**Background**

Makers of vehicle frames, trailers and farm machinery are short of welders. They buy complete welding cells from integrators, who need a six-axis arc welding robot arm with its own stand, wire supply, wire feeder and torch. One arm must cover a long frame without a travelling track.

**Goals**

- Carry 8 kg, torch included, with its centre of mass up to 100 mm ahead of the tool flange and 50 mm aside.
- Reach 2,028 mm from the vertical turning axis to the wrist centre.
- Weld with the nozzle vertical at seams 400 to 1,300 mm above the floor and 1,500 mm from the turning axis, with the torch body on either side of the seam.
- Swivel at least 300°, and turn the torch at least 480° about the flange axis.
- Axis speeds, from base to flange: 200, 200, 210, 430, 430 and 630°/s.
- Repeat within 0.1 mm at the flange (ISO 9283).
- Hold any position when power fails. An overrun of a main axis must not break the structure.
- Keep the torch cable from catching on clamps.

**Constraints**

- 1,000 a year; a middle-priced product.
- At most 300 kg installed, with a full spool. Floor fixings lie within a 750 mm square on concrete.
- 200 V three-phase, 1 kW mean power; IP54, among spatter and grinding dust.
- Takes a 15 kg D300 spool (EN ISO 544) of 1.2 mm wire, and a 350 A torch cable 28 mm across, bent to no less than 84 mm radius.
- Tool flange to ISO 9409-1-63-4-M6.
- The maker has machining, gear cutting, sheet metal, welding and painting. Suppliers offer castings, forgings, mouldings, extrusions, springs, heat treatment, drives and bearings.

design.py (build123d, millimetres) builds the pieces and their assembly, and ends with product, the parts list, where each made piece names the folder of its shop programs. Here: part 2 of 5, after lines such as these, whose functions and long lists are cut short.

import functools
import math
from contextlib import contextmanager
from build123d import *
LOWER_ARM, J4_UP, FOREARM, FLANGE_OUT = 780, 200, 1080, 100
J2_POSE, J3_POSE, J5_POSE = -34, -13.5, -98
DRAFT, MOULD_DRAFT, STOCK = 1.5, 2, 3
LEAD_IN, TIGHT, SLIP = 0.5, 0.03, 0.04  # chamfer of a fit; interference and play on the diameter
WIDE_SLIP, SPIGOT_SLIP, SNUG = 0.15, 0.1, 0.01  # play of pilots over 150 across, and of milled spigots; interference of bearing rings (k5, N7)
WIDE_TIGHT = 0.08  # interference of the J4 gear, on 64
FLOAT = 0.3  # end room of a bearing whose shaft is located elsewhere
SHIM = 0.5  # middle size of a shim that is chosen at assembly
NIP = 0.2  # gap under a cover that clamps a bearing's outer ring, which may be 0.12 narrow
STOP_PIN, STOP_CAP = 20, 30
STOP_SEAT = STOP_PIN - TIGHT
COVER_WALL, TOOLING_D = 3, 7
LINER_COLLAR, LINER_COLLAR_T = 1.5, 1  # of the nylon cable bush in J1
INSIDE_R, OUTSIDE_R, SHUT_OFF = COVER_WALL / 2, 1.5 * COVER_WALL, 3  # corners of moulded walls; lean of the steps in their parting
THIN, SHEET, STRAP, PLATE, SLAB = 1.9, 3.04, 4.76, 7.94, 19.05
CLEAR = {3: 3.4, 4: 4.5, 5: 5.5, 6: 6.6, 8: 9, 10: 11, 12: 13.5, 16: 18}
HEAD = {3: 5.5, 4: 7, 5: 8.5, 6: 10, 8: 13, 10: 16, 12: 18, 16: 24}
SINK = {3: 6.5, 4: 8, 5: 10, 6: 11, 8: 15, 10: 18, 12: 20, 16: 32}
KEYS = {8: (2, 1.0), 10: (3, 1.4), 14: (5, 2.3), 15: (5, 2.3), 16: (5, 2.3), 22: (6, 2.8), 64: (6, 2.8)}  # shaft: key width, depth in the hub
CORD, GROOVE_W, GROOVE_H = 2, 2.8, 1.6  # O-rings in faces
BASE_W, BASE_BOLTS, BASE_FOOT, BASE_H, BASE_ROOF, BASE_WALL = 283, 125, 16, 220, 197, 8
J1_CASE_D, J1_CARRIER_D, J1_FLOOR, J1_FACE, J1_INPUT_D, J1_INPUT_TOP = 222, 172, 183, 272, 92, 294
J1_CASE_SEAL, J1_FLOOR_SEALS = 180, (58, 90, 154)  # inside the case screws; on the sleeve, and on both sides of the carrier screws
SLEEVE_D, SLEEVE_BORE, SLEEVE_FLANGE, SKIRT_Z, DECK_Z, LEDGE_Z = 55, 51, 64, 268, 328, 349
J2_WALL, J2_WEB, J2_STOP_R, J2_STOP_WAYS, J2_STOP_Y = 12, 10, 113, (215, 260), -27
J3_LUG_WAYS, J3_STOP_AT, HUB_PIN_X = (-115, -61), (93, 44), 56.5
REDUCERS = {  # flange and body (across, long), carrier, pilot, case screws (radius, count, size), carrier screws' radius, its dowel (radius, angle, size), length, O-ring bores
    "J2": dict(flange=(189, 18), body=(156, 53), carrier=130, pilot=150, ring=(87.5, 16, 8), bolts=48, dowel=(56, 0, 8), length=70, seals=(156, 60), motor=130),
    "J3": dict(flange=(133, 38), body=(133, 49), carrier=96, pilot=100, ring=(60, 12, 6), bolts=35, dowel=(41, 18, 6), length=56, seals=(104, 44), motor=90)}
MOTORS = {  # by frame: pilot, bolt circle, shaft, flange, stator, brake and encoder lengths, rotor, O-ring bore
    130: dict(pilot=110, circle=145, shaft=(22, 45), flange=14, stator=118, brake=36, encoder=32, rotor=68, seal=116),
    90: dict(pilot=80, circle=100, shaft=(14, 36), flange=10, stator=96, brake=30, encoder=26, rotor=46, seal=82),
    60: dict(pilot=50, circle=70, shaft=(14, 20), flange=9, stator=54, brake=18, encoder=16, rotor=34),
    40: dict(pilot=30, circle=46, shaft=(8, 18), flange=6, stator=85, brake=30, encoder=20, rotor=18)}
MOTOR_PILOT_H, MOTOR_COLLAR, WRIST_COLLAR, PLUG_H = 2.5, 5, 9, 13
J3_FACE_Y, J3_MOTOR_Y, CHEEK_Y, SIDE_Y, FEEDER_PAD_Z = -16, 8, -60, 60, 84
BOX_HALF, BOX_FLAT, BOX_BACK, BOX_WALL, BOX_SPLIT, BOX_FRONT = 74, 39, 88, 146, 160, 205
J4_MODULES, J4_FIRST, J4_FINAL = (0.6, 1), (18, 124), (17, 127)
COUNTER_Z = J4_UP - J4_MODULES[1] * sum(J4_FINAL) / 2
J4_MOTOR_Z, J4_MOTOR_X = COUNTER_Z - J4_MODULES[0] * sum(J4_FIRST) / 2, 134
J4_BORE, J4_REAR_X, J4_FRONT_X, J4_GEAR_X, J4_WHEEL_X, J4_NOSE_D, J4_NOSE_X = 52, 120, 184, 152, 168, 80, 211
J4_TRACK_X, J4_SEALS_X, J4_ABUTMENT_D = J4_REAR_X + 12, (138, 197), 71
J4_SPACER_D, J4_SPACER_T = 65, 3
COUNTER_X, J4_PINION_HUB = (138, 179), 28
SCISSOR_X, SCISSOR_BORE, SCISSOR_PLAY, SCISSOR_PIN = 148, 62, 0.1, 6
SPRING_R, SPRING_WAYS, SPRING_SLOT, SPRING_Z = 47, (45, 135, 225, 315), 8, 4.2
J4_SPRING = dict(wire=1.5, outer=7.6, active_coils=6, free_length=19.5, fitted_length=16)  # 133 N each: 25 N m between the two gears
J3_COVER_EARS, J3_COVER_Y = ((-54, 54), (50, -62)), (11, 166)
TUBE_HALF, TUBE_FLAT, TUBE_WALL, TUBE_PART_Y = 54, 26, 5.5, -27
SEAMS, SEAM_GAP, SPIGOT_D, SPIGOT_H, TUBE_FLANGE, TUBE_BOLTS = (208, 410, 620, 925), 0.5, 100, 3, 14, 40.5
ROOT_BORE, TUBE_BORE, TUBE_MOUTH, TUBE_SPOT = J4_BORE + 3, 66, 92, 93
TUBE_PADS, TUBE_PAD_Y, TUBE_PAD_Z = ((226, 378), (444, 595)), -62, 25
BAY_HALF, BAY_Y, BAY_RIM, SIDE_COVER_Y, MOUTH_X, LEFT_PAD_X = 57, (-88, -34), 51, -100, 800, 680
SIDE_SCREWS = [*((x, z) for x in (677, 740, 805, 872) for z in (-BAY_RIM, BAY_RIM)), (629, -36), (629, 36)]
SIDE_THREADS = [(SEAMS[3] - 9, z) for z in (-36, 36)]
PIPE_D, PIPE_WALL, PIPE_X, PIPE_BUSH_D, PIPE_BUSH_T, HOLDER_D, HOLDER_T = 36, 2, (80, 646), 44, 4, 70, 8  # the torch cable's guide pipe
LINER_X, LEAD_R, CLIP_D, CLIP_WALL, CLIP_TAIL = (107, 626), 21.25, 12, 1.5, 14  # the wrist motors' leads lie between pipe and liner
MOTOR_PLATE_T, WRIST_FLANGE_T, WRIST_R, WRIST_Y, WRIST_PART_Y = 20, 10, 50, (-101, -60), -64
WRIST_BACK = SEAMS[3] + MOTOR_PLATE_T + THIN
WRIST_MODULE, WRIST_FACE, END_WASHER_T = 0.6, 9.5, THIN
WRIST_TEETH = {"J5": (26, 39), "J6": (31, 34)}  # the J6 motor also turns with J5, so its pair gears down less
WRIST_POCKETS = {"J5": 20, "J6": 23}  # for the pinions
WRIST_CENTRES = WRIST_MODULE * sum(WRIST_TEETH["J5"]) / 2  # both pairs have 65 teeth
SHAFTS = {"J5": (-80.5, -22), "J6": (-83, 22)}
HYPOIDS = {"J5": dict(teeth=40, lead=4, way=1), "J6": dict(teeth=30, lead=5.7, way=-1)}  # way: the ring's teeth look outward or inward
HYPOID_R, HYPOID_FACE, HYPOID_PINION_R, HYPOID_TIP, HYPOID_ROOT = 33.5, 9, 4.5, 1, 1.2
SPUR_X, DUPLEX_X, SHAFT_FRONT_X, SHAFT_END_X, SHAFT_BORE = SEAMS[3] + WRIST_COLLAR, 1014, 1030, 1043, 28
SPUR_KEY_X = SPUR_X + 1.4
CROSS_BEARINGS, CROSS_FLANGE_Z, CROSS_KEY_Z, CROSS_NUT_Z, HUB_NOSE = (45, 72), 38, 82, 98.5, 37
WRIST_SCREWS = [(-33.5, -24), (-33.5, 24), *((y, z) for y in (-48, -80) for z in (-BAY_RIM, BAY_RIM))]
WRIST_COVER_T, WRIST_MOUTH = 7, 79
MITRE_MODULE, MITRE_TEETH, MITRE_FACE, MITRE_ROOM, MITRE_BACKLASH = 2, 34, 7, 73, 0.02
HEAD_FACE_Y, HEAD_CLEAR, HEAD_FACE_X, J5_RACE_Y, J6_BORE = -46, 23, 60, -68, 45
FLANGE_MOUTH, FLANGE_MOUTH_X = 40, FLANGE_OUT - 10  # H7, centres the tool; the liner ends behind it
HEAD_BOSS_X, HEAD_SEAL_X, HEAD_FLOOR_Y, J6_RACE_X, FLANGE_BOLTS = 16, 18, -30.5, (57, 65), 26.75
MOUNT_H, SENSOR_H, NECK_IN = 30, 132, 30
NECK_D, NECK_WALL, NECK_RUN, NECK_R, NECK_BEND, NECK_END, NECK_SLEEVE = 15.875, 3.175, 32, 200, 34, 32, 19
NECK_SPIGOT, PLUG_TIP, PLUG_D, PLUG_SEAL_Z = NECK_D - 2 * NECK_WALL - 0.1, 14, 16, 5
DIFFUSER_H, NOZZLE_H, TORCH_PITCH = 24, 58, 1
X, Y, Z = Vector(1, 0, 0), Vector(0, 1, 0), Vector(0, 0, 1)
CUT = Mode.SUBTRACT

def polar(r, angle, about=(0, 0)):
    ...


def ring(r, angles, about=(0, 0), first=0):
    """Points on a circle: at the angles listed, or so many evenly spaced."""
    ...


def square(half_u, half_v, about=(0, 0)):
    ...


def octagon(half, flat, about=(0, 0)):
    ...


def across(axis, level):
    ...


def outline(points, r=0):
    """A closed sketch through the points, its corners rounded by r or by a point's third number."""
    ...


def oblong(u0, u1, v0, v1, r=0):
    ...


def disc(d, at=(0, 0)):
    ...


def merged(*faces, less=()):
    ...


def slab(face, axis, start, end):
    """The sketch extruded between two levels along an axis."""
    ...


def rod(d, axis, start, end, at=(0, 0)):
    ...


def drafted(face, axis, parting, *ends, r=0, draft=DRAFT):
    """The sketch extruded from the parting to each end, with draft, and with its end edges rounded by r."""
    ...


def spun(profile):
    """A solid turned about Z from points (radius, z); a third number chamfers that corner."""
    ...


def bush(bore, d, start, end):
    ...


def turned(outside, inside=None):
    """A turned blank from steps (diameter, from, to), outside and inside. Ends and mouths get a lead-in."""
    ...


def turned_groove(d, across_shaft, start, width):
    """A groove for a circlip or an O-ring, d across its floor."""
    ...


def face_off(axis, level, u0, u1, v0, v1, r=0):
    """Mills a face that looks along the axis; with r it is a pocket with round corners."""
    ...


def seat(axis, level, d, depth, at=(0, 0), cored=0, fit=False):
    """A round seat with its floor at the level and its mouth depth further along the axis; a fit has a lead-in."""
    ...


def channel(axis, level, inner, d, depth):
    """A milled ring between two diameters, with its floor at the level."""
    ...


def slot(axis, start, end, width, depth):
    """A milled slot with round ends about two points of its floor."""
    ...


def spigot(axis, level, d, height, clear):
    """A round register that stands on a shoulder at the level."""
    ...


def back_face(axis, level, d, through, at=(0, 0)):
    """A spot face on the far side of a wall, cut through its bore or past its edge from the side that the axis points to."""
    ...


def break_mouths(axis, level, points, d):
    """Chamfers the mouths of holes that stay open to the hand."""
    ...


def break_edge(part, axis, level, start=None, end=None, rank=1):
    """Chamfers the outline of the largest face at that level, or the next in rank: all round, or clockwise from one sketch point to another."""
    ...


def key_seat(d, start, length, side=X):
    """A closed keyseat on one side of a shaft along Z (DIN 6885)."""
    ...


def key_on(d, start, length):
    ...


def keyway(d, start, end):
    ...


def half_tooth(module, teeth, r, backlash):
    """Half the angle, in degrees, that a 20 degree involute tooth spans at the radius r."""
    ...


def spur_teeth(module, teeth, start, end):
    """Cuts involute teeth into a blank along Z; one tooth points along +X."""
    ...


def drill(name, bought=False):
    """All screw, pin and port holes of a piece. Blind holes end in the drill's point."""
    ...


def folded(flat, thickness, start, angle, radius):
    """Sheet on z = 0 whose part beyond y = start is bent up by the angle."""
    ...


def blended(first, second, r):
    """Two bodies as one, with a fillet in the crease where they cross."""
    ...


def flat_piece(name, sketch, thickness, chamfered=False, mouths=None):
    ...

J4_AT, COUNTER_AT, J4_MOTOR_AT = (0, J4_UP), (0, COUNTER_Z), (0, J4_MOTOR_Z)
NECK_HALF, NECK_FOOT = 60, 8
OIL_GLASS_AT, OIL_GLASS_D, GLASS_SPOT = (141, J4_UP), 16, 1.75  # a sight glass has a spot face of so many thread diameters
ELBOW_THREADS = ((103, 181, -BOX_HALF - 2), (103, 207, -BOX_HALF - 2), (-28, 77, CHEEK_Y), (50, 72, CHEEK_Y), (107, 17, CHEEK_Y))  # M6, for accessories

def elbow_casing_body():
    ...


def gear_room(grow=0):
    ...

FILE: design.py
@functools.cache
def elbow_casing_room():
    with BuildPart() as part:
        add(slab(gear_room(), X, BOX_WALL, 170))
        add(rod(68, X, 110, 150, J4_AT))
        add(rod(44, X, 125, 150, J4_MOTOR_AT))
        add(drafted(disc(128, J4_AT), X, 80, J4_REAR_X - STOCK, r=5))  # room for the wrist cables to wind
        bay = merged(outline([(21, 50), (J4_MOTOR_X - STOCK, 50), (J4_MOTOR_X - STOCK, 121), (21, 121)]), less=[disc(136)])
        add(slab(bay, Y, -35, 70))
        add(slab(oblong(98, 128, 100, 160, 8), Y, -85, -30))  # harness window
        add(slab(oblong(98, 128, 100, 130, 4), Y, -35, 40))  # cable way over the J4 motor
    return part.part


def make_elbow_casing():
    with BuildPart() as part:
        add(elbow_casing_body())
        add(elbow_casing_room(), mode=CUT)
        face_off(X, BOX_SPLIT, -80, 80, 5, 282)
        seat(X, J4_SEALS_X[0], 74, BOX_WALL - J4_SEALS_X[0], J4_AT, cored=68, fit=True)
        seat(X, COUNTER_X[0], 22 - SNUG, BOX_WALL - COUNTER_X[0], COUNTER_AT, fit=True)
        seat(X, COUNTER_X[0] - 1, 17, 1, COUNTER_AT)
        seat(X, J4_MOTOR_X - 4, MOTORS[60]["pilot"], BOX_WALL - J4_MOTOR_X + 4, J4_MOTOR_AT, cored=44, fit=True)
        back_face(X, J4_MOTOR_X, 82, MOTORS[60]["pilot"], J4_MOTOR_AT)
        face_off(-X, BOX_BACK, -88, 88, 104, 290, r=10)
        seat(-X, J4_REAR_X, 96, 4, J4_AT, cored=68)
        seat(-X, J4_REAR_X + 10, 78 - SNUG, 10, J4_AT, cored=68, fit=True)
        seat(-Y, J3_FACE_Y, 135.6, 4)
        seat(-Y, J3_FACE_Y + 4.5, REDUCERS["J3"]["pilot"], 4.5, fit=True)
        seat(-Y, CHEEK_Y + 2, STOP_CAP + 2, 3, J3_STOP_AT)
        seat(-Y, CHEEK_Y + 22, STOP_SEAT, 20, J3_STOP_AT, fit=True)
        seat(Y, J3_MOTOR_Y, 118, 4)
        seat(Y, J3_MOTOR_Y - 3, MOTORS[90]["pilot"], 3, fit=True)
        seat(Y, J3_FACE_Y + 3.5, 40, 17.5)
        face_off(Z, FEEDER_PAD_Z, -46, 38, -70, 70, r=10)
        break_edge(part, X, BOX_SPLIT)
        break_edge(part, -X, BOX_BACK)
        break_edge(part, -Y, J3_FACE_Y, *ring(67, (-30, 130)))
        break_edge(part, Z, FEEDER_PAD_Z, (32, CHEEK_Y), (20, SIDE_Y))
        drill("Elbow casing")
        break_mouths(Y, BOX_HALF, [OIL_GLASS_AT], GLASS_SPOT * OIL_GLASS_D)
        for x, z, y in ELBOW_THREADS:
            break_mouths(-Y, y, [(x, z)], 6)
    return part.part


@functools.cache
def gear_cover_body():
    with BuildPart() as part:
        sections = ((BOX_SPLIT - STOCK, BOX_HALF, BOX_FLAT), (BOX_SPLIT + 8, BOX_HALF - 0.5, BOX_FLAT), (BOX_FRONT + STOCK, 59, 28))
        loft([across(X, x) * outline(octagon(half, flat, J4_AT)) for x, half, flat in sections], ruled=True)
        add(drafted(oblong(-NECK_HALF, NECK_HALF, 48, 165, 8), X, BOX_SPLIT - STOCK, COUNTER_X[1] + 6, r=4))
        add(drafted(oblong(-NECK_HALF, NECK_HALF, NECK_FOOT, 70, 8), X, BOX_SPLIT - STOCK, 171, r=4))
        add(drafted(oblong(-22, 22, J4_MOTOR_Z - 22, COUNTER_Z + 22, 21), X, COUNTER_X[1], COUNTER_X[1] + 13, r=4, draft=8))
    return part.part


@functools.cache
def gear_cover_room():
    with BuildPart() as part:
        add(drafted(disc(137, J4_AT), X, BOX_SPLIT - 4, J4_WHEEL_X + 2, r=2, draft=3))
        add(drafted(disc(115, J4_AT), X, J4_WHEEL_X, J4_FRONT_X - 7, r=4, draft=20))
        add(drafted(disc(83, COUNTER_AT), X, BOX_SPLIT - 4, COUNTER_X[1] - 1, r=2, draft=3))
        add(drafted(outline(square(33, 33, J4_MOTOR_AT), 8), X, BOX_SPLIT - 4, COUNTER_X[1] - 1, r=2, draft=3))
        add(drafted(disc(76, J4_AT), X, BOX_SPLIT - 4, 212, draft=2))
    return part.part


def make_gear_cover():
    with BuildPart() as part:
        add(gear_cover_body())
        add(gear_cover_room(), mode=CUT)
        face_off(-X, BOX_SPLIT, -80, 80, 5, 282)
        for at in (COUNTER_AT, J4_MOTOR_AT):
            seat(-X, COUNTER_X[1] + 7 + FLOAT, 22 - SNUG, 8 + FLOAT, at, fit=True)
            seat(-X, COUNTER_X[1] + 8, 17, 1, at)
        face_off(X, BOX_FRONT, -64, 64, 136, 264)
        seat(X, J4_SEALS_X[1], 95, BOX_FRONT - J4_SEALS_X[1], J4_AT, cored=72, fit=True)
        seat(X, J4_FRONT_X, 85 - SNUG, J4_SEALS_X[1] - J4_FRONT_X, J4_AT, cored=72, fit=True)
        drill("Gear cover")
    return part.part


def make_rear_plate():
    upper = octagon(BOX_HALF - 1, BOX_FLAT, J4_AT)
    return flat_piece("Rear plate", merged(outline([*upper[:5], (-48, 106), (-34, 106, 2), (-34, 119, 2), (34, 119, 2), (34, 106, 2), (48, 106), upper[7]], 6), less=[disc(PIPE_BUSH_D + 0.4, J4_AT)]), SHEET)


def make_pipe_bush():  # the guide pipe turns in it
    with BuildPart() as part:
        turned([(PIPE_BUSH_D, -3, 0), (68, 0, PIPE_BUSH_T)], [(PIPE_D + 0.6, -3, PIPE_BUSH_T)])
        drill("Pipe bush")
    return part.part


def make_side_plate():
    return flat_piece("Side plate", merged(outline([(62, 39), (156, 39), (156, 138), (94, 138), (94, 98), (62, 92)], 4), less=[disc(24, (80, 66))]), THIN)


def make_j4_spindle():
    """The rear seal's track stands above the thread; the front bearing's abutment touches its inner ring alone."""
    shoulder = J4_FRONT_X + 10
    with BuildPart() as part:
        turned([(60, 107, 119), (57, 119, 122), (60 + SNUG, 122, J4_TRACK_X), (SCISSOR_BORE - SLIP, J4_TRACK_X, J4_GEAR_X), (64 + WIDE_TIGHT, J4_GEAR_X, J4_GEAR_X + 14),
                (65, J4_GEAR_X + 14, shoulder), (J4_ABUTMENT_D, shoulder, shoulder + 1.5), (J4_NOSE_D - SPIGOT_SLIP, shoulder + 1.5, J4_NOSE_X)], [(J4_BORE, 107, J4_NOSE_X)])
        turned_groove(SCISSOR_BORE - 3, SCISSOR_BORE, SCISSOR_X - 2, 2)  # circlip DIN 471
        key_seat(64, J4_GEAR_X + 1, 12)
        drill("J4 spindle")
    return part.part


def make_j4_nut_spacer():  # keeps the lock nut off the rear bearing's seal and outer ring
    with BuildPart() as part:
        turned([(J4_SPACER_D, 0, J4_SPACER_T)], [(60 + SPIGOT_SLIP, 0, J4_SPACER_T)])
    return part.part


def keyed_gear(module, teeth, bore, width):
    with BuildPart() as part:
        turned([(module * (teeth + 2), 0, width)], [(bore, 0, width)])
        spur_teeth(module, teeth, 0, width)
        keyway(round(bore), 0, width)
    return part.part


def make_j4_gear():
    floor, far = SPRING_Z + SPRING_SLOT / 2, SCISSOR_PIN / 2 + J4_SPRING["fitted_length"] - SPRING_SLOT / 2
    with BuildPart() as part:
        add(keyed_gear(J4_MODULES[1], J4_FINAL[1], 64, 14))
        for angle in SPRING_WAYS:  # a pocket for each spring, and a cross slot that gives it a flat seat
            at = lambda out, along: Vector(SPRING_R + out, along, floor).rotate(Axis.Z, angle)
            slot(-Z, at(0, -4), at(0, far - 1), SPRING_SLOT, floor)
            slot(-Z, at(-4, far), at(4, far), SPRING_SLOT, floor)
    return part.part


def make_j4_scissor_gear():
    width = J4_GEAR_X - SCISSOR_X - SCISSOR_PLAY
    with BuildPart() as part:
        turned([(J4_MODULES[1] * (J4_FINAL[1] + 2), 0, width)], [(SCISSOR_BORE, 0, width)])
        spur_teeth(J4_MODULES[1], J4_FINAL[1], 0, width)
        drill("J4 scissor gear")
    return part.part


def make_j4_spring():
    with BuildPart() as part:
        add(bush(J4_SPRING["outer"] - 2 * J4_SPRING["wire"], J4_SPRING["outer"], 0, J4_SPRING["fitted_length"]))
    return part.part


def make_j4_counter_wheel():
    return keyed_gear(J4_MODULES[0], J4_FIRST[1], 10, 8)


def make_j4_countershaft():
    start, end = SCISSOR_X - 1, J4_WHEEL_X
    with BuildPart() as part:
        turned([(8 - SNUG, COUNTER_X[0], COUNTER_X[0] + 7), (11, COUNTER_X[0] + 7, start), (J4_MODULES[1] * (J4_FINAL[0] + 2), start, end),
                (10 + TIGHT, end, COUNTER_X[1]), (8, COUNTER_X[1], COUNTER_X[1] + 7)])
        spur_teeth(J4_MODULES[1], J4_FINAL[0], start, end)
        key_seat(10, end + 1, 8)
    return part.part


def make_j4_pinion():  # keyed on the motor's shaft, and carried by a bearing beyond its teeth
    (d, length), start = MOTORS[60]["shaft"], J4_MOTOR_X + MOTOR_COLLAR
    bottom, teeth, end = J4_MOTOR_X + length + 0.2, J4_WHEEL_X - 1, COUNTER_X[1]
    with BuildPart() as part:
        turned([(J4_PINION_HUB, start, start + 18), (9, start + 18, teeth), (J4_MODULES[0] * (J4_FIRST[0] + 2), teeth, end), (8 - SNUG, end, end + 7)],
               [(d, start, bottom), (0, bottom, end + 7)])
        spur_teeth(J4_MODULES[0], J4_FIRST[0], teeth, end)
        slot(-Z, Vector(d / 2 - 2, 0, bottom - 0.7), Vector(d / 2 + KEYS[d][1], 0, bottom - 0.7), KEYS[d][0], bottom - 0.7 - start)
        drill("J4 pinion")
    return part.part


J3_COVER_LINE = [(-58, -68, 46), (55, -68, 46), (55, 55), (-58, 55, 34)]


@functools.cache
def j3_motor_cover_body(inset=0):
    sketch = outline(J3_COVER_LINE, 30)
    sketch = Face(sketch.outer_wire().offset_2d(-inset)) if inset else sketch
    hood = drafted(oblong(inset - 32, 20 - inset, 20, 66 - inset, 12 - inset), Y, J3_COVER_Y[0], J3_COVER_Y[1] - 3 - inset, r=5 - inset)  # over the plugs
    with BuildPart() as part:
        add(blended(drafted(sketch, Y, J3_COVER_Y[0], J3_COVER_Y[1] - inset, r=14 - inset), hood, INSIDE_R + inset))
        for x, z in J3_COVER_EARS * (not inset):
            s = math.copysign(1, z)
            add(drafted(outline([(x - 7 * s, z + 7 * s, 6), (x - s, z - 30 * s), (x + 30 * s, z - s)]), Y, J3_COVER_Y[0], J3_COVER_Y[0] + COVER_WALL))
    return part.part


def j3_cable_notch():  # its flanks lean for the mould's parting
    return slab(outline([(2, 0), (34, 0), (30, 56, 8), (6, 56, 8)]), Z, 44, 130)


def make_j3_motor_cover():
    with BuildPart() as part:
        add(j3_motor_cover_body())
        add(j3_motor_cover_body(COVER_WALL), mode=CUT)
        add(j3_cable_notch(), mode=CUT)
        drill("J3 motor cover")
    return part.part


def make_harness_guide():
    with BuildPart() as part:
        folded(outline([(-13, 4), (13, 4), (13, 96), (22, 112), (22, 166), (-22, 166), (-22, 112), (-13, 96)], 4), STRAP, 134, 90, STRAP)
        drill("Harness guide")
    return part.part


def make_feeder_bracket():
    back, front, fold, root = -335, -90, 46, 2 * PLATE + 8  # of the flange
    with BuildPart() as part:
        folded(outline([(back, -95), (-60, -95), (-45, -58), (20, -58), (20, 43), (front, 43, 2), (front, 92), (-120, 104), (back, 104)], 6), PLATE, fold, 90, PLATE)
        break_edge(part, Z, PLATE, (front + 4, fold - 3), (back, fold - 1))
        break_edge(part, -Z, 0, (back, fold - 1), (front + 4, fold - 3))
        break_edge(part, Y, fold + 2 * PLATE, (front, root), (back, root))
        break_edge(part, Z, part.vertices().sort_by(Axis.Z)[-1].Z, (-123, fold + PLATE), (back + 7, fold + PLATE))
        break_edge(part, -X, back, (fold - 0.5, 0), (fold + 2 * PLATE, root - 0.5))
        break_edge(part, -X, back, (fold + PLATE, 50), (fold - 0.5, PLATE))
        drill("Feeder bracket")
    return part.part


# ================================================================ forearm
def tube_section():
    """The forearm's octagon; its top and bottom fall away from the parting by the draft."""
    h, f = TUBE_HALF, TUBE_FLAT
    upper = [(h, f, 8), (f, h - 0.6, 8), (TUBE_PART_Y, h + 0.6, 0), (-h, f, 8)]
    return outline([*upper, *((y, -z, r) for y, z, r in upper[::-1])])


def tube_body(start, end, pads):
    with BuildPart() as part:
        add(slab(tube_section(), X, start - STOCK, end + SPIGOT_H + STOCK))
        for x in pads:
            add(drafted(outline(square(11, TUBE_PAD_Z + 11, (x, 0)), 10.5), Y, -42, TUBE_PAD_Y - 2, draft=5))
    return part.part


def tube_room(start, end, bore, lobes):
    """The core of a tube: a flange inside its rear end, four screw lobes inside its front end."""
    with BuildPart() as part:
        add(slab(outline(octagon(TUBE_HALF - TUBE_WALL, TUBE_FLAT - 2.5), 8), X, start + TUBE_FLANGE + STOCK, end - 10))
        add(rod(bore, X, start - 5, start + 30))
        add(rod(TUBE_MOUTH, X, end - 12, end + 10))
        for way in lobes:
            add(slab(oblong(TUBE_BOLTS - 7, 60, -8, 8, 7).rotate(Axis.Z, way), X, end - 22, end + 12), mode=CUT)
    return part.part


ROOT_LOBES, EXTENSION_LOBES = (45, 135, 225, 315), (0, 90, 180, 270)
ROOT_DOWEL, EXTENSION_DOWEL = 0, 18


@functools.cache
def forearm_root_body():
    return tube_body(SEAMS[0], SEAMS[1], TUBE_PADS[0])


@functools.cache
def forearm_root_room():
    return tube_room(SEAMS[0], SEAMS[1], ROOT_BORE, (*ROOT_LOBES, ROOT_DOWEL))


@functools.cache
def forearm_extension_body():
    return tube_body(SEAMS[1], SEAMS[2], TUBE_PADS[1])


@functools.cache
def forearm_extension_room():
    return tube_room(SEAMS[1], SEAMS[2], TUBE_BORE, (*EXTENSION_LOBES, EXTENSION_DOWEL))


def tube_rear(start, gap, register, bore, spot_d):
    face_off(-X, start + gap, -92, 60, -60, 60)
    seat(-X, start + SPIGOT_H, register, SPIGOT_H - gap, cored=bore, fit=True)
    back_face(-X, start + TUBE_FLANGE, spot_d, bore)


def tube_front(end, pads):
    face_off(X, end + SPIGOT_H, -58, 58, -58, 58)
    spigot(X, end, SPIGOT_D - SPIGOT_SLIP, SPIGOT_H, 130)
    for x in pads:
        face_off(-Y, TUBE_PAD_Y, x - 12, x + 12, -38, 38)

def make_forearm_root():
    with BuildPart() as part:
        add(forearm_root_body())
        add(forearm_root_room(), mode=CUT)
        tube_rear(SEAMS[0], 0, J4_NOSE_D, ROOT_BORE, 80)
        tube_front(SEAMS[1], TUBE_PADS[0])
        drill("Forearm root")
    return part.part


def make_forearm_extension():
    with BuildPart() as part:
        add(forearm_extension_body())
        add(forearm_extension_room(), mode=CUT)
        tube_rear(SEAMS[1], SEAM_GAP, SPIGOT_D, TUBE_BORE, TUBE_SPOT)
        tube_front(SEAMS[2], TUBE_PADS[1])
        drill("Forearm extension")
    return part.part


@functools.cache
def forearm_head_body():
    with BuildPart() as part:
        add(slab(tube_section(), X, SEAMS[2] - STOCK, MOUTH_X + 30))
        add(slab(outline([(MOUTH_X + 31, TUBE_PART_Y), (MOUTH_X + 4, -14, 12), (MOUTH_X, 60), (MOUTH_X + 31, 60)]), Z, -60, 60), mode=CUT)
        add(drafted(oblong(SEAMS[2] - STOCK, SEAMS[3] + STOCK + 1, -BAY_HALF - 1.5, BAY_HALF + 1.5), Y, TUBE_PART_Y, BAY_Y[0] - STOCK))
        add(drafted(outline(square(13, 17, (LEFT_PAD_X, 0)), 5), Y, TUBE_HALF - 1, TUBE_HALF + 2, draft=30))  # accessory pad
        add(drafted(oblong(702, 788, -14, 14, 4), Y, TUBE_HALF - 1, TUBE_HALF + 1, draft=30))  # name plate field
    return part.part


@functools.cache
def forearm_head_room():
    with BuildPart() as part:
        inner = outline(octagon(TUBE_HALF - TUBE_WALL, TUBE_FLAT - 2.5), 8)
        add(slab(inner, X, SEAMS[2] + TUBE_FLANGE + STOCK, 700))
        add(slab((inner & oblong(TUBE_PART_Y, 60, -60, 60)).face(), X, 690, MOUTH_X + 35))
        add(rod(TUBE_BORE, X, SEAMS[2] - 5, 640))
        bay = outline([(-95, -45.5, 0), (BAY_Y[1], -45.5), (BAY_Y[1], 45.5), (-95, 45.5, 0)], 4)
        add(slab(bay, X, SEAMS[2] + 18, SEAMS[3] + 6))
        for at in WRIST_SCREWS[:2]:
            add(rod(13, X, SEAMS[3] - 22, SEAMS[3] + 8, at), mode=CUT)
    return part.part


def make_forearm_head():
    with BuildPart() as part:
        add(forearm_head_body())
        add(forearm_head_room(), mode=CUT)
        face_off(-Y, BAY_Y[0], SEAMS[2] - 5, SEAMS[3] + 6, -60, 60)
        tube_rear(SEAMS[2], SEAM_GAP, SPIGOT_D, TUBE_BORE, TUBE_SPOT)
        seat(-X, SEAMS[2] + SPIGOT_H + HOLDER_T, HOLDER_D, HOLDER_T, cored=TUBE_BORE, fit=True)
        face_off(X, SEAMS[3], -92, -24, -60, 60)
        break_edge(part, -Y, BAY_Y[0], (SEAMS[3] - 1, -BAY_HALF), (SEAMS[3] - 1, BAY_HALF))
        break_edge(part, X, SEAMS[3], (BAY_Y[0] + 1, BAY_HALF), (BAY_Y[0] + 1, -BAY_HALF))
        break_edge(part, -X, SEAMS[2] + SEAM_GAP, (BAY_Y[0] + 1, -BAY_HALF), (BAY_Y[0] + 1, BAY_HALF))
        for side in (-1, 1):
            break_edge(part, Y, TUBE_PART_Y, *((x, side * (BAY_HALF + 2)) for x in (SEAMS[3] - 1, SEAMS[2] + 1)[::side]))
        drill("Forearm head")
    return part.part


def make_pipe_holder():  # carries the front ends of liner and guide pipe; the leads pass through its notch
    start, floor, end = SEAMS[2] + SPIGOT_H, LINER_X[1] + 3, PIPE_X[1] - 4
    with BuildPart() as part:
        turned([(HOLDER_D - SLIP, start, start + HOLDER_T), (58, start + HOLDER_T, end)],
               [(J4_BORE + 0.4, start, floor), (PIPE_D + 0.2, floor, end)])
        slot(Z, Vector(-6, -19, floor - 0.5), Vector(6, -19, floor - 0.5), 10, end - floor + 0.5)
    return part.part


@functools.cache
def side_cover_body():
    start, end = SEAMS[2] + 1, SEAMS[3] - 1
    with BuildPart() as part:
        sections = ((BAY_Y[0] + STOCK, 0, BAY_HALF + 0.2), (BAY_Y[0] - 4, 0.3, BAY_HALF - 0.2), (SIDE_COVER_Y, 1.5, 46))
        loft([across(Y, y) * oblong(start + back, end - back, -half, half) for y, back, half in sections], ruled=True)
        add(drafted(outline([(636, -26), (664, -26), (679, -12), (679, 12), (664, 26), (636, 26)], 5), Y, SIDE_COVER_Y + 1, SIDE_COVER_Y - 2, draft=30))
        add(drafted(oblong(780, 895, -17, 17, 4), Y, SIDE_COVER_Y + 1, SIDE_COVER_Y - 1, draft=30))  # name plate field
    return part.part


def side_cover_room():
    return drafted(oblong(SEAMS[2] + 19, SEAMS[3] - 15, -44, 44, 8), Y, BAY_Y[0] + 4, SIDE_COVER_Y + 4.5, draft=10, r=3)


def make_side_cover():
    with BuildPart() as part:
        add(side_cover_body())
        add(side_cover_room(), mode=CUT)
        face_off(Y, BAY_Y[0], SEAMS[2] - 2, SEAMS[3] + 2, -60, 60)
        break_edge(part, Y, BAY_Y[0])
        drill("Side cover")
        break_mouths(-Y, SIDE_COVER_Y, [*SIDE_SCREWS[-2:], *SIDE_THREADS], SINK[5])
    return part.part


# ================================================================ wrist
J5_AT = (FOREARM, 0)
WRIST_MOTORS = {joint: (y + WRIST_CENTRES, z) for joint, (y, z) in SHAFTS.items()}


def wrist_flange():
    upper = [(TUBE_PART_Y, BAY_HALF), (BAY_Y[0] - 2, BAY_HALF), (SIDE_COVER_Y, 46)]
    return outline([*upper, *((y, -z) for y, z in upper[::-1])], 4)


def make_motor_plate():
    back, front = SEAMS[3], SEAMS[3] + MOTOR_PLATE_T
    with BuildPart() as part:
        add(slab(wrist_flange(), X, back, front))
        for joint in SHAFTS:
            seat(X, SPUR_X - 3, 26, front - SPUR_X + 3, SHAFTS[joint])
            seat(X, SPUR_X - 5.7, 7.5, 2.7, SHAFTS[joint])  # room for the gear's end screw
            seat(X, back + 2, WRIST_POCKETS[joint], MOTOR_PLATE_T - 2, WRIST_MOTORS[joint])
            seat(-X, back + 3, MOTORS[40]["pilot"], 3, WRIST_MOTORS[joint], fit=True)
        drill("Motor plate")
    return part.part


def make_bearing_plate():
    return flat_piece("Bearing plate", merged(wrist_flange(), less=[*(disc(18, at) for at in SHAFTS.values()), *(disc(14, at) for at in WRIST_MOTORS.values())]), THIN)


def wrist_pinion(joint):  # slides on the motor's keyed shaft by hand, H7/h6
    return keyed_gear(WRIST_MODULE, WRIST_TEETH[joint][0], MOTORS[40]["shaft"][0], WRIST_FACE)


def wrist_gear(joint):  # slides on its keyed shaft by hand
    return keyed_gear(WRIST_MODULE, WRIST_TEETH[joint][1], 8, WRIST_FACE)


def make_j5_spur_pinion():
    return wrist_pinion("J5")


def make_j5_spur_gear():
    return wrist_gear("J5")


def make_j6_spur_pinion():
    return wrist_pinion("J6")


def make_j6_spur_gear():
    return wrist_gear("J6")


WRIST_SPURS = {"J5": (make_j5_spur_pinion, make_j5_spur_gear), "J6": (make_j6_spur_pinion, make_j6_spur_gear)}


def make_gear_spacer():  # between the wrist gear and its bearing's inner ring
    length = WRIST_BACK + SHIM - SPUR_X - WRIST_FACE
    with BuildPart() as part:
        turned([(12, 0, length)], [(8.1, 0, length)])
    return part.part


def make_end_washer():
    return flat_piece("End washer", merged(disc(12), less=[disc(CLEAR[3])]), END_WASHER_T)


def make_drive_shaft():
    shoulder, thread_start = WRIST_BACK + SHIM + 6, DUPLEX_X - 6
    with BuildPart() as part:
        turned([(8 - SNUG, SPUR_X + 0.5, WRIST_BACK), (8, WRIST_BACK, shoulder), (10.5, shoulder, thread_start), (12, thread_start, DUPLEX_X), (10.5, DUPLEX_X, DUPLEX_X + 1.6),
                (12 + SNUG, DUPLEX_X + 1.6, SHAFT_FRONT_X), (16, SHAFT_FRONT_X, SHAFT_END_X)], [(0, SPUR_X + 0.5, SHAFT_END_X - 11), (8, SHAFT_END_X - 11, SHAFT_END_X)])
        key_seat(8, SPUR_KEY_X, 8)
        drill("Drive shaft")
    return part.part


def make_bearing_sleeve():  # clamps the outer rings of the thrust pair, and carries the floating bearing
    start = WRIST_BACK + SHIM
    with BuildPart() as part:
        turned([(SHAFT_BORE - SLIP, start, DUPLEX_X)], [(19, start, start + 8), (23, start + 8, DUPLEX_X)])
    return part.part


def wrist_nose(inset=0):
    r, back, flat = WRIST_R - inset, inset - 52, 26 - 0.4 * inset
    return outline([(back, -flat, 8), (-flat, -r, 20), (r, -r, r - 3), (r, r, r - 3), (-flat, r, 20), (back, flat, 8)])


@functools.cache
def wrist_housing_body():
    with BuildPart() as part:
        upper = [(WRIST_Y[1] - 1, 43, 0), (WRIST_PART_Y, 45.5, 0), (-88, 44.5, 6), (SIDE_COVER_Y, 34, 6)]
        add(slab(outline([*upper, *((y, -z, r) for y, z, r in upper[::-1])]), X, WRIST_BACK + 5, FOREARM))
        add(drafted(Pos(*J5_AT) * wrist_nose(), Y, WRIST_PART_Y, WRIST_Y[0] - STOCK, WRIST_Y[1] + STOCK))
        flange = drafted(oblong(WRIST_BACK - STOCK, WRIST_BACK + WRIST_FLANGE_T + STOCK, -BAY_HALF - 0.5, BAY_HALF + 0.5), Y, WRIST_PART_Y, SIDE_COVER_Y, TUBE_PART_Y)
        add(flange & slab(outline([(0, -146), (0, 146), (-146, 0)]), X, 900, 1000))
    return part.part


@functools.cache
def wrist_housing_room():
    with BuildPart() as part:
        add(rod(60, Y, -80, -50, J5_AT))
        add(rod(73, Y, -110, -74, J5_AT))
    return part.part


def make_wrist_housing():
    with BuildPart() as part:
        add(wrist_housing_body())
        add(wrist_housing_room(), mode=CUT)
        face_off(-Y, WRIST_Y[0], FOREARM - 54, FOREARM + 52, -52, 52)
        seat(-Y, J5_RACE_Y - 3, WRIST_MOUTH, J5_RACE_Y - 3 - WRIST_Y[0], J5_AT, cored=60, fit=True)
        face_off(Y, WRIST_Y[1], FOREARM - 54, FOREARM + 52, -52, 52)
        seat(Y, WRIST_Y[1] - 3, 76, 3, J5_AT, cored=60, fit=True)
        seat(Y, J5_RACE_Y, 66, 5, J5_AT, cored=60, fit=True)
        face_off(-X, WRIST_BACK, -102, -25, -60, 60)
        for at in SHAFTS.values():
            seat(-X, SHAFT_FRONT_X + SHIM, SHAFT_BORE, SHAFT_FRONT_X + SHIM - WRIST_BACK, at, fit=True)
            seat(-X, FOREARM - 22, 18, FOREARM - 22 - SHAFT_FRONT_X - SHIM, at)
        for at in WRIST_MOTORS.values():
            seat(-X, WRIST_BACK + 2.5, 7.5, 2.5, at)  # room for the pinion's end screw
        for y, z in (*WRIST_SCREWS, (WRIST_PART_Y, -BAY_RIM), (WRIST_PART_Y, BAY_RIM)):
            back_face(-X, WRIST_BACK + WRIST_FLANGE_T, 78, 52, (y, math.copysign(BAY_RIM + 34, z)) if abs(z) == BAY_RIM else (y + 34, z))
        drill("Wrist housing")
    return part.part


def make_wrist_cover():
    with BuildPart() as part:
        add(slab(wrist_nose(1), Z, -SPIGOT_H, WRIST_COVER_T))
        spigot(-Z, 0, WRIST_MOUTH - SPIGOT_SLIP, SPIGOT_H, 116)
        seat(-Z, WRIST_COVER_T - 3, 28, WRIST_COVER_T)  # room for the cross shaft's nut
        break_edge(part, Z, WRIST_COVER_T)
        drill("Wrist cover")
    return part.part


def make_j5_retainer():  # bears on the bearing's outer ring alone; an O-ring round that ring seals the gap
    rebate = GROOVE_H - 3
    with BuildPart() as part:
        turned([(76 - SLIP, -2.5, NIP), (2 * WRIST_R - 2, NIP, 7)], [(66 + 2 * GROOVE_W, -2.5, rebate), (66 + SLIP, rebate, 0), (60, 0, 2), (68, 2, 7)])
        drill("J5 retainer")
    return part.part


def make_j5_hub():
    first, second = (z + HEAD_FACE_Y for z in CROSS_BEARINGS)
    with BuildPart() as part:
        turned([(MITRE_ROOM - SLIP, -3, 0), (2 * WRIST_R - 2, 0, 6.5), (56, 6.5, 14), (50, 14, 23.5), (HUB_NOSE - SLIP, 23.5, second + 9)],
               [(36, -3, first), (32 - SNUG, first, first + 9), (27, first + 9, second), (32 - SNUG, second, second + 9)])
        drill("J5 hub")
    return part.part


def make_cross_shaft():
    shoulder = CROSS_BEARINGS[0] - SHIM
    with BuildPart() as part:
        turned([(14 - SLIP, CROSS_FLANGE_Z - 4, CROSS_FLANGE_Z), (33, CROSS_FLANGE_Z, shoulder - 1), (20, shoulder - 1, shoulder), (15 + SNUG, shoulder, CROSS_NUT_Z - 2),
                (13.5, CROSS_NUT_Z - 2, CROSS_NUT_Z), (15, CROSS_NUT_Z, CROSS_NUT_Z + 5.5)])
        for side in (X, -X):
            key_seat(15, CROSS_KEY_Z, 14, side)
        drill("Cross shaft")
    return part.part


def make_bearing_spacer():
    start, end = CROSS_BEARINGS[0] + 9, CROSS_BEARINGS[1] - SHIM
    with BuildPart() as part:
        turned([(20, start, end)], [(15.2, start, end)])
    return part.part


@functools.cache
def tilting_head_body():
    with BuildPart() as part:
        side = rod(2 * WRIST_R - 2, Y, HEAD_FACE_Y - 1, -HEAD_CLEAR)
        add(side.fillet(1.5, side.edges().sort_by(Axis.Y)[-1:]))
        collar = rod(2 * WRIST_R, X, HEAD_CLEAR, HEAD_FACE_X + 1)
        add(collar.fillet(5, collar.edges().sort_by(Axis.X)[:1]))
        boss = rod(80, X, HEAD_BOSS_X, HEAD_CLEAR + 1)  # carries the rear seal
        add(boss.fillet(3, boss.edges().sort_by(Axis.X)[:1]))
        split(bisect_by=across(Y, HEAD_FACE_Y - 1), keep=Keep.BOTTOM)
    return part.part


def make_tilting_head():
    with BuildPart() as part:
        add(tilting_head_body())
        face_off(-Y, HEAD_FACE_Y, -51, 63, -51, 51)
        seat(-Y, HEAD_FLOOR_Y, MITRE_ROOM, HEAD_FLOOR_Y - HEAD_FACE_Y, fit=True)
        channel(-Y, HEAD_FLOOR_Y + 3.5, 54, MITRE_ROOM - 1, 3.5)  # room for the teeth and for the screw heads; the wall of the seal's seat stands between them
        seat(-Y, HEAD_FLOOR_Y + 2.5, 33, 2.5)
        face_off(X, HEAD_FACE_X, -52, 52, -52, 52)
        seat(X, J6_RACE_X[0], 76, HEAD_FACE_X - J6_RACE_X[0], fit=True)  # the bearing centres the J6 housing
        seat(X, HEAD_SEAL_X + 4.5, MITRE_ROOM - 1, J6_RACE_X[0] - HEAD_SEAL_X - 4.5)
        seat(X, HEAD_SEAL_X, 58, 4.5, fit=True)
        seat(X, HEAD_BOSS_X - 0.5, 52, HEAD_SEAL_X - HEAD_BOSS_X + 0.5)
        drill("Tilting head")
    return part.part


def make_j6_housing():  # bears on the bearing's outer ring alone; an O-ring round that ring seals the gap
    with BuildPart() as part:
        turned([(2 * WRIST_R, NIP, 17), (81, 17, 27)], [(76 + 2 * GROOVE_W, NIP, GROOVE_H), (76, GROOVE_H, 5), (70, 5, 13), (75, 13, 27)])
        drill("J6 housing")
    return part.part


def make_tool_flange():  # ISO 9409-1-63-4-M6; its recess, 40 H7, is also the mouth of the cable passage
    with BuildPart() as part:
        turned([(65, J6_RACE_X[1], 82), (72, 82, FLANGE_OUT - 12), (80 - SLIP, FLANGE_OUT - 12, FLANGE_OUT)],
               [(60, J6_RACE_X[1], J6_RACE_X[1] + 4), (J6_BORE, J6_RACE_X[1] + 4, FLANGE_MOUTH_X), (FLANGE_MOUTH, FLANGE_MOUTH_X, FLANGE_OUT)])
        drill("Tool flange")
    return part.part


# ================================================================ torch
def make_torch_mount():
    with BuildPart() as part:
        turned([(84, -4, 4), (77, 4, MOUNT_H)], [(80, -4, 0), (40, 0, MOUNT_H)])
        drill("Torch mount")
    return part.part


def make_neck_plug():
    with BuildPart() as part:
        turned([(PLUG_TIP - SLIP, 0, 10), (PLUG_D - SLIP, 10, NECK_IN), (NECK_SPIGOT, NECK_IN, NECK_IN + 8)], [(6.5, 0, NECK_IN + 8)])
        turned_groove(PLUG_TIP - 2 * GROOVE_H, PLUG_TIP, PLUG_SEAL_Z - 1.25, 2.5)
        key_seat(PLUG_D, 14, 12)
    return part.part


def swan_neck(bore, d):
    with BuildPart() as part:
        with BuildLine(Plane.XZ):
            Line((0, 0), (0, NECK_RUN))
            bend = CenterArc((NECK_R, NECK_RUN), NECK_R, 180, -NECK_BEND)
            Line(bend @ 1, bend @ 1 + (bend % 1) * NECK_END)
        with BuildSketch():
            Circle(d / 2)
            Circle(bore / 2, mode=CUT)
        sweep()
    return part.part


def make_torch_neck():
    return swan_neck(NECK_D - 2 * NECK_WALL, NECK_D)


def make_gas_diffuser():
    with BuildPart() as part:
        turned([(NECK_SPIGOT, -8, 0), (15.8, 0, 6), (12.5, 6, 8), (14, 8, DIFFUSER_H - 2), (11, DIFFUSER_H - 2, DIFFUSER_H + 34)], [(5, -8, DIFFUSER_H + 34)])
        drill("Gas diffuser")
    return part.part


def make_gas_nozzle():
    with BuildPart() as part:
        turned([(20, 0, NOZZLE_H - 4), (18.4, NOZZLE_H - 4, NOZZLE_H)], [(16 - TORCH_PITCH, 0, NOZZLE_H)])
        drill("Gas nozzle")
    return part.part


# ================================================================ bought parts
def simple(*solids, less=(), name=None):
    """A bought part from plain solids, with its holes."""
    with BuildPart() as part:
        for solid in solids:
            add(solid)
        for solid in less:
            add(solid, mode=CUT)
        drill(name, bought=True)
    return part.part


def hexagon(flats, start, end):
    return slab(outline(ring(flats / math.sqrt(3), 6)), Z, start, end)


def make_cap_screw(d, length):
    key = {3: 2.5, 4: 3, 5: 4, 6: 5, 8: 6, 10: 8, 12: 10, 16: 14}[d]
    return simple(spun([(0, -length), (d / 2, -length, min(0.12 * d, 0.6)), (d / 2, 0), (HEAD[d] / 2, 0), (HEAD[d] / 2, d, 0.08 * d), (0, d)]), less=[hexagon(key, 0.45 * d, d)])


def make_set_screw(d, length):
    return simple(spun([(0, -length), (d / 2, -length, 0.12 * d), (d / 2, 0), (0, 0)]), less=[hexagon(d / 2, -0.39 * d, 0)])


def make_tapping_screw():
    return simple(spun([(0, -13), (0.4, -13), (2.1, -9.6), (2.1, 0), (4, 0), (4, 2), (2.6, 3.5), (0, 3.5)]))


def make_pin(d, length):
    return simple(spun([(0, 0), (d / 2, 0, 0.1 * d), (d / 2, length, 0.1 * d), (0, length)]))


def make_ring(bore, d, length):
    return simple(bush(bore, d, 0, length))


def make_liner(d, wall, length):  # a cable bush with a collar beyond its length
    bore, r, rim, end = d / 2 - wall, (d + TIGHT) / 2, d / 2 + LINER_COLLAR, length + LINER_COLLAR_T
    return simple(spun([(bore, 0), (r, 0), (r, length), (rim, length), (rim, end), (bore, end)]))


def make_anchor_nut():
    return simple(hexagon(24, 0, 14.8) & spun([(8, 0), (14, 0, 1.6), (14, 14.8, 1.6), (8, 14.8)]))


def make_o_ring(bore):
    return simple(Solid.make_torus((bore + CORD) / 2, CORD / 2))


def make_lip_seal(bore, d, width):
    r, out = bore / 2, d / 2
    return simple(spun([(out, 0), (out, width), (r + 1, width), (r, 1.5), (r, 0.5), (r + 1.8, 0.5), (r + 2.2, width - 1.5), (out - 1.5, width - 1.5), (out - 1.5, 0)]))


def make_race(bore, d, width, outer):
    """One ring of a bearing; the rolling elements are drawn with the outer one."""
    middle = bore + 0.32 * (d - bore)
    return simple(spun([(middle / 2 + 0.05 * outer, 0), (seat_r := (d if outer else bore) / 2, 0, 0.3), (seat_r, width, 0.3), (middle / 2 + 0.05 * outer, width)]))


def make_key(d, length):
    return simple(key_on(d, 0, length))


def make_lock_nut(d, across_nut, face, width, notch):  # DIN 981
    r = across_nut / 2
    return simple(spun([(d / 2, 0), (face / 2, 0), (face / 2, 1), (r, 1, 0.5), (r, width), (d / 2, width)]),
                  less=[slab(oblong(r - notch / 2, r + 1, -notch / 2, notch / 2).rotate(Axis.Z, a), Z, 0, width) for a in (0, 90, 180, 270)])


def make_circlip():  # DIN 471 62 x 2
    lugs = (disc(73) & oblong(20, 40, -9, 9)).face()
    return simple(slab(merged(disc(68, (-1.3, 0)), lugs, less=[disc(59), oblong(0, 40, -2, 2), *(disc(2.5, (33, y)) for y in (-5.5, 5.5))]), Z, 0, 2))


def make_stop_cap(pin, length):
    r, bore = STOP_CAP / 2, pin / 2 - 0.3
    return simple(spun([(bore, 0), (r, 0), (r, length + 2, 1.5), (0, length + 2), (0, length), (bore, length)]))


def make_eye_bolt():
    return simple(rod(8, Z, -13, 0), spun([(0, 0), (10, 0), (10, 4), (6, 7), (0, 7)]), Pos(0, 0, 20) * Rot(90, 0, 0) * Solid.make_torus(14, 4))


def make_sight_glass(d):
    return simple(rod(d, Z, -6, 0), spun([(0, 0), (0.8 * d, 0), (0.8 * d, 4, 1), (0.5 * d, 4), (0.45 * d, 2.5), (0, 2.5)]))


def make_grommet(bore, hole, thickness):
    r, lip = hole / 2, hole / 2 + 3
    return simple(spun([(bore / 2, -2), (r + 0.8, -2), (r + 0.8, 0), (r, 0), (r, thickness), (lip, thickness), (lip, thickness + 3, 1), (bore / 2, thickness + 3)]))


def make_motor_stator(frame, name):
    m = MOTORS[frame]
    section = (outline(square(frame / 2, frame / 2)) & disc(m["circle"] * 1.15)).face()
    reliefs = [disc(frame * 0.12 + 5, at) for at in ring(m["circle"] / 2, 4, first=45)] + [outline(square(frame * 0.16, frame * 0.16, at)) for at in square(frame / 2, frame / 2)]
    return simple(slab(section, Z, -m["flange"], 0), slab(merged(section, less=reliefs), Z, -m["stator"], -m["flange"]), rod(m["pilot"] - SLIP, Z, 0, MOTOR_PILOT_H),
                  less=[rod(m["rotor"] + 1, Z, 5 - m["stator"], -m["flange"]), rod(m["shaft"][0] + 3.1, Z, -m["stator"], 5), *([groove(m["seal"], 0, -1)] if "seal" in m else [])], name=name)


def make_motor_rotor(frame, name):
    m = MOTORS[frame]
    d, length = m["shaft"]
    collar = MOTOR_COLLAR if frame > 40 else 9
    return simple(rod(d + 3, Z, -m["stator"] - m["brake"] - 6, collar), rod(d, Z, collar, length), rod(m["rotor"], Z, 6 - m["stator"], -m["flange"] - 1),
                  key_on(d, collar + 1, length - collar - 2), name=name)


def make_motor_brake(frame):
    m = MOTORS[frame]
    back, front = -m["stator"] - m["brake"], -m["stator"]
    socket = slab(outline(square(frame * 0.14, m["brake"] * 0.35, (0, (back + front) / 2)), 2), X, 0, frame / 2 + PLUG_H * (frame >= 90))  # keyed power and brake socket, the larger ones with their angled plug
    return simple(rod(frame * 0.86, Z, back, front), socket, less=[rod(m["shaft"][0] + 3.1, Z, back, front)])


def make_motor_encoder(frame):
    m = MOTORS[frame]
    front = -m["stator"] - m["brake"]
    socket = rod(m["encoder"] * 0.6, X, 0, frame * 0.44 + PLUG_H * (frame >= 90), (0, front - m["encoder"] / 2))  # keyed encoder socket, likewise
    if frame == 40:  # at the back, out of the power lead's way
        socket = rod(10, Z, front - m["encoder"] - 3, front - 7)
    return simple(drafted(outline(octagon(frame * 0.33, frame * 0.2), frame * 0.08), Z, front, front - m["encoder"], r=2), socket, less=[rod(m["shaft"][0] + 3.1, Z, front - 6.5, front)])


def groove(bore, level, way):
    return bush(bore + CORD - GROOVE_W, bore + CORD + GROOVE_W, level, level + way * GROOVE_H)


def make_j1_reducer_case():
    return simple(spun([(J1_CARRIER_D / 2 - 0.03, BASE_H + 2), (J1_CASE_D / 2 - WIDE_SLIP / 2, BASE_H + 2, 1), (J1_CASE_D / 2 - WIDE_SLIP / 2, J1_FACE, 0.5), (72, J1_FACE), (72, J1_FACE - 3), (J1_CARRIER_D / 2 - 0.03, J1_FACE - 3)]),
                  less=[groove(J1_CASE_SEAL, J1_FACE, -1)], name="J1 reducer case")


def make_j1_reducer_carrier():
    return simple(bush(SLEEVE_D + 0.1, J1_CARRIER_D - WIDE_SLIP, J1_FLOOR, J1_FACE - 3.1), less=[rod(J1_INPUT_D + 0.04, Z, 245, J1_FACE), *(groove(bore, J1_FLOOR, 1) for bore in J1_FLOOR_SEALS)], name="J1 reducer carrier")


def make_j1_reducer_input():
    return simple(bush(SLEEVE_D + 3, J1_INPUT_D - SLIP, 245.1, J1_INPUT_TOP), name="J1 reducer input")


def make_reducer_case(joint):
    r = REDUCERS[joint]
    (d, length), pilot, bore = r["body"], (r["pilot"] - SLIP) / 2, r["carrier"] / 2 + 0.03
    return simple(spun([(19, -4), (pilot, -4, 0.5), (pilot, 0), (d / 2, 0), (d / 2, length, 0.5), (bore, length), (bore, 6), (19, 6)]),
                  bush(2 * bore + 4, r["flange"][0], 0, r["flange"][1]), less=[groove(r["seals"][0], 0, 1)], name=f"{joint} reducer case")


def make_reducer_carrier(joint):
    r = REDUCERS[joint]
    return simple(bush(34.08, r["carrier"] - SLIP, 6.1, r["length"]), less=[groove(r["seals"][1], r["length"], -1)], name=f"{joint} reducer carrier")


def make_reducer_input(joint):
    d, length = MOTORS[REDUCERS[joint]["motor"]]["shaft"]
    end, (width, rise) = length - 2 * J2_WALL, KEYS[d]
    return simple(rod(34, Z, -14, end + 20), less=[rod(d, Z, -14, end), slab(oblong(0, d / 2 + rise, -width / 2, width / 2), Z, -14, end)], name=f"{joint} reducer input")


HYPOID_BACK = math.sqrt(HYPOID_R ** 2 - SHAFTS["J6"][1] ** 2)  # the meshes lie so far behind the J5 axis


def ring_gear(joint, web):
    """A hypoid ring gear whose teeth curve along involutes; web continues its outline from the rim's back to the foot of the teeth."""
    (y, offset), (count, lead, way) = SHAFTS[joint], HYPOIDS[joint].values()
    level, inner, outer = -y - way * HYPOID_PINION_R, HYPOID_R - HYPOID_FACE / 2, HYPOID_R + HYPOID_FACE / 2
    base = lead * count / (2 * math.pi) * math.cos(math.atan(lead / (2 * math.pi * HYPOID_PINION_R)))
    involute = lambda r: math.tan(math.acos(base / r)) - math.acos(base / r)
    radii = [HYPOID_R + k * (HYPOID_FACE + 1) / 4 for k in range(-2, 3)]

    def flank(height, side):  # crowned toward toe and heel
        half = [math.pi / (2 * count) + (height * math.tan(math.radians(20)) + play) / base for play in (0.25, 0.1, 0.02, 0.02, 0.04)]
        return [Vector(*polar(r, math.degrees(way * (involute(r) - involute(HYPOID_R)) + side * h)), level + way * height) for r, h in zip(radii, half)]

    def section(height):
        a, b = flank(height, -1), flank(height, 1)
        return Wire([Edge.make_spline(a), Edge.make_line(a[-1], b[-1]), Edge.make_spline(b[::-1]), Edge.make_line(b[0], a[0])])
    gap, first = Solid.make_loft([section(-HYPOID_ROOT), section(HYPOID_ROOT)], ruled=True), math.degrees(math.atan2(offset, -HYPOID_BACK)) - J5_POSE
    blank = spun([(inner, level + way * HYPOID_TIP), (outer, level + way * HYPOID_TIP), (outer, web[0][1]), *web, (inner, web[-1][1])])
    return blank.cut(*(gap.rotate(Axis.Z, first + 360 * k / count) for k in range(count)))


def make_j5_ring_gear():
    back = SHIM - J5_RACE_Y
    return simple(ring_gear("J5", [(27.5, back + 3), (27.5, back), (25.1, back), (25.1, back + 1.5), (HUB_NOSE / 2, back + 1.5), (HUB_NOSE / 2, back + 6)]), name="J5 ring gear")


def make_j6_ring_gear():
    start, bore, (width, rise) = CROSS_BEARINGS[1] + 9 + SHIM, 7.5 - SNUG, KEYS[15]
    return simple(ring_gear("J6", [(13, 94), (13, CROSS_NUT_Z), (bore, CROSS_NUT_Z), (bore, start), (13, start), (13, 89)]),
                  less=[slab(outline(square(7.5 + rise, width / 2)), Z, start, CROSS_NUT_Z)])


def make_hypoid_pinion(joint):
    """One right-handed tooth, with the origin at the mesh."""
    lead, r, back, shank = HYPOIDS[joint]["lead"], HYPOID_PINION_R, SHAFT_END_X - FOREARM + HYPOID_BACK, 4 + TIGHT / 2
    corners = [(r + h * HYPOID_ROOT, 0, s * (lead / 4 + h * HYPOID_ROOT * math.tan(math.radians(20)))) for h, s in square(1, 1)]
    gap, starts = Solid.sweep(Face(Wire.make_polygon(corners)), Wire([Edge.make_helix(lead, lead, r)]), is_frenet=True), [k * lead - 10 for k in range(math.ceil(20 / lead))]
    blank = spun([(0, back - 10), (shank, back - 10, 0.4), (shank, back), (r + HYPOID_TIP, back), (r + HYPOID_TIP, 6.5, 0.5), (0, 6.5)])
    return simple(blank, less=[Pos(0, 0, z) * Rot(0, 0, 360 * z / lead - 180) * gap for z in starts], name=f"{joint} hypoid pinion")


def mitre_gear(hub):
    """A straight mitre gear with its apex at the origin; hub continues its outline from the back cone."""
    pitch = MITRE_MODULE * MITRE_TEETH / 2
    cone, virtual = pitch * math.sqrt(2), MITRE_TEETH * math.sqrt(2)
    toe = 1 - MITRE_FACE / cone
    heel = lambda height, k=1: (k * (pitch + height / math.sqrt(2)), k * (pitch - height / math.sqrt(2)))
    flank = []
    for height in (-1.25 * MITRE_MODULE, -0.5 * MITRE_MODULE, 0.3 * MITRE_MODULE, 1.15 * MITRE_MODULE):
        along, aside = polar(cone + height, 180 / virtual - half_tooth(MITRE_MODULE, virtual, cone + height, MITRE_BACKLASH / 2))
        flank.append(Vector(heel(along - cone)[0], aside, heel(along - cone)[1]))
    section = [*flank, *(Vector(p.X, -p.Y, p.Z) for p in flank[::-1])]
    gap = Solid.make_loft([Wire.make_polygon([p * k for p in section]) for k in (toe - 0.02, 1.02)], ruled=True)
    blank = spun([(hub[-1][0], heel(-3.3, toe)[1]), heel(-3.3, toe), heel(MITRE_MODULE, toe), heel(MITRE_MODULE), heel(-5), *hub])
    return blank.cut(*(gap.rotate(Axis.Z, 360 * (k + 0.5) / MITRE_TEETH) for k in range(MITRE_TEETH)))


def make_cross_mitre_gear():
    return simple(mitre_gear([(30, CROSS_FLANGE_Z), (7, CROSS_FLANGE_Z)]), less=[rod(48, Z, 28, CROSS_FLANGE_Z - 5)], name="Cross mitre gear")


def make_flange_mitre_gear():
    """In one piece with its hollow spindle: the rear seal's track, the bearing's shoulder and seat, and the tool flange's pilot."""
    shoulder, end, bore = J6_RACE_X[0] - SHIM, J6_RACE_X[1] + 3.5, J6_BORE + 0.2
    return simple(mitre_gear([(30.5, 38), (32.5, 40), (32.5, shoulder), (30, shoulder), (30, end, LEAD_IN), (bore / 2, end)]),
                  spun([(bore / 2, HEAD_BOSS_X + 1), (25, HEAD_BOSS_X + 1, 1), (25, 32), (bore / 2, 32)]), name="Flange mitre gear")


def make_base_socket():  # heavy-duty connector, size 16B
    hooks = [merged(oblong(x - 7, x + 7, 14, 45, 6), less=[disc(7.1, (x, 37)), oblong(*sorted((x, 0)), 33.45, 40.55)]) for x in (-30, 30)]
    levers = [*(rod(9, Y, -25, 25, (x, 20)) for x in (-30, 30)), *(slab(hook, Y, y, y + 2) for hook in hooks for y in (-24, 22))]
    return simple(slab(outline(square(57, 22), 4), Z, 0, 4), slab(outline(square(46, 21), 4), Z, 4, 28), *levers, slab(outline(square(40, 16)), Z, -10, 0), name="Base socket")

def make_cable_plug():
    glands = [solid for x in (-19, 19) for solid in (Pos(x, 0) * hexagon(30, 76, 86), rod(26, Z, 86, 98, (x, 0)))]
    return simple(drafted(outline(square(46, 21), 6), Z, 0, 76, r=3), *glands, *(rod(7, Y, -25, 25, (x, 9)) for x in (-30, 30)))


CELLS = square(14, 14)


def make_battery_box():
    return simple(slab(outline(square(33, 40), 4), Z, 0, 3), slab(outline(square(31, 31), 5), Z, 3, 53), less=[*(rod(26.6, Z, 3, 53, at) for at in CELLS)], name="Battery box")


def make_battery_lid():
    return simple(drafted(outline(square(31, 31), 5), Z, 0, 4, r=1.5), name="Battery lid")


def make_cell():
    return simple(rod(26, Z, 0, 48.5), rod(7, Z, 48.5, 50))


def make_cable_clamp():
    return simple(slab(outline([(-40, 0), (40, 0), (40, 6), (22, 6), (22, 23, 6), (-22, 23, 6), (-22, 6), (-40, 6)]), Y, -8, 8),
                  less=[slab(oblong(-18, 18, -10, 19, 6), Y, -9, 9)], name="Cable clamp")


def make_lead_clip():  # DIN 3016, with the bundle along Y
    rise = CLIP_D / 2 + CLIP_WALL
    return simple(slab(merged(disc(2 * rise, (0, rise)), oblong(0, CLIP_TAIL + 6, 0, 2), less=[disc(CLIP_D, (0, rise))]), Y, -6, 6), name="Lead clip")


def make_cable_tie(d, width, thickness):
    """Round a bundle d across and the strap that it lies on."""
    rise = thickness + d / 2
    loop = merged(disc(d + 2.6, (0, rise)), oblong(-width / 2 - 1.3, width / 2 + 1.3, -1.3, rise, 1), less=[disc(d, (0, rise)), oblong(-width / 2, width / 2, 0, rise)])
    return simple(slab(loop, Y, -2.4, 2.4))


def make_spool_axle():
    return simple(rod(108, Z, 0, 16), rod(30, Z, 16, 110), name="Spool axle")


def make_spool_hub():
    return simple(rod(80, Z, 21, 25), rod(50, Z, 25, 140), less=[rod(30.1, Z, 20, 110.1)])


def make_spool_nut():
    return simple(slab(outline(ring(38, 8), 6), Z, 0, 11), less=[rod(50, Z, 0, 11)])


def make_wire_spool():  # EN ISO 544 D300
    windows = [slab(outline([*ring(92, (a - 20, a + 20)), *ring(136, (a + 20, a, a - 20))], 4), Z, z, z + 5) for a in (20, 140, 260) for z in (0, 98)]
    return simple(spun([(25.25, 0), (150, 0), (150, 5), (90, 5), (90, 98), (150, 98), (150, 103), (25.25, 103)]), less=windows)


def make_wire_coil():
    return simple(bush(180, 274, 5, 98))


def make_spool_cover(lid):
    start, end = (80, 150) if lid else (80, 16)
    shell = [drafted(disc(330 - 2 * wall), Z, start, end + (-wall if lid else wall), draft=3, r=12 - wall) for wall in (0, 2)]
    return simple(shell[0], less=[shell[1], *([] if lid else [rod(84, Z, 0, 20), rod(16, X, 150, 170, (0, 38)).rotate(Axis.Z, -26)])], name=None if lid else "Spool cover")


def make_conduit_fitting():
    return simple(slab(outline(square(15, 14), 4), Z, 0, 37), rod(28, Y, -50, 0, (0, 22)), less=[rod(4, Y, -51, 15, (0, 22))], name="Conduit fitting")


FEEDER_FEET = square(95, 40, (-195, 35))
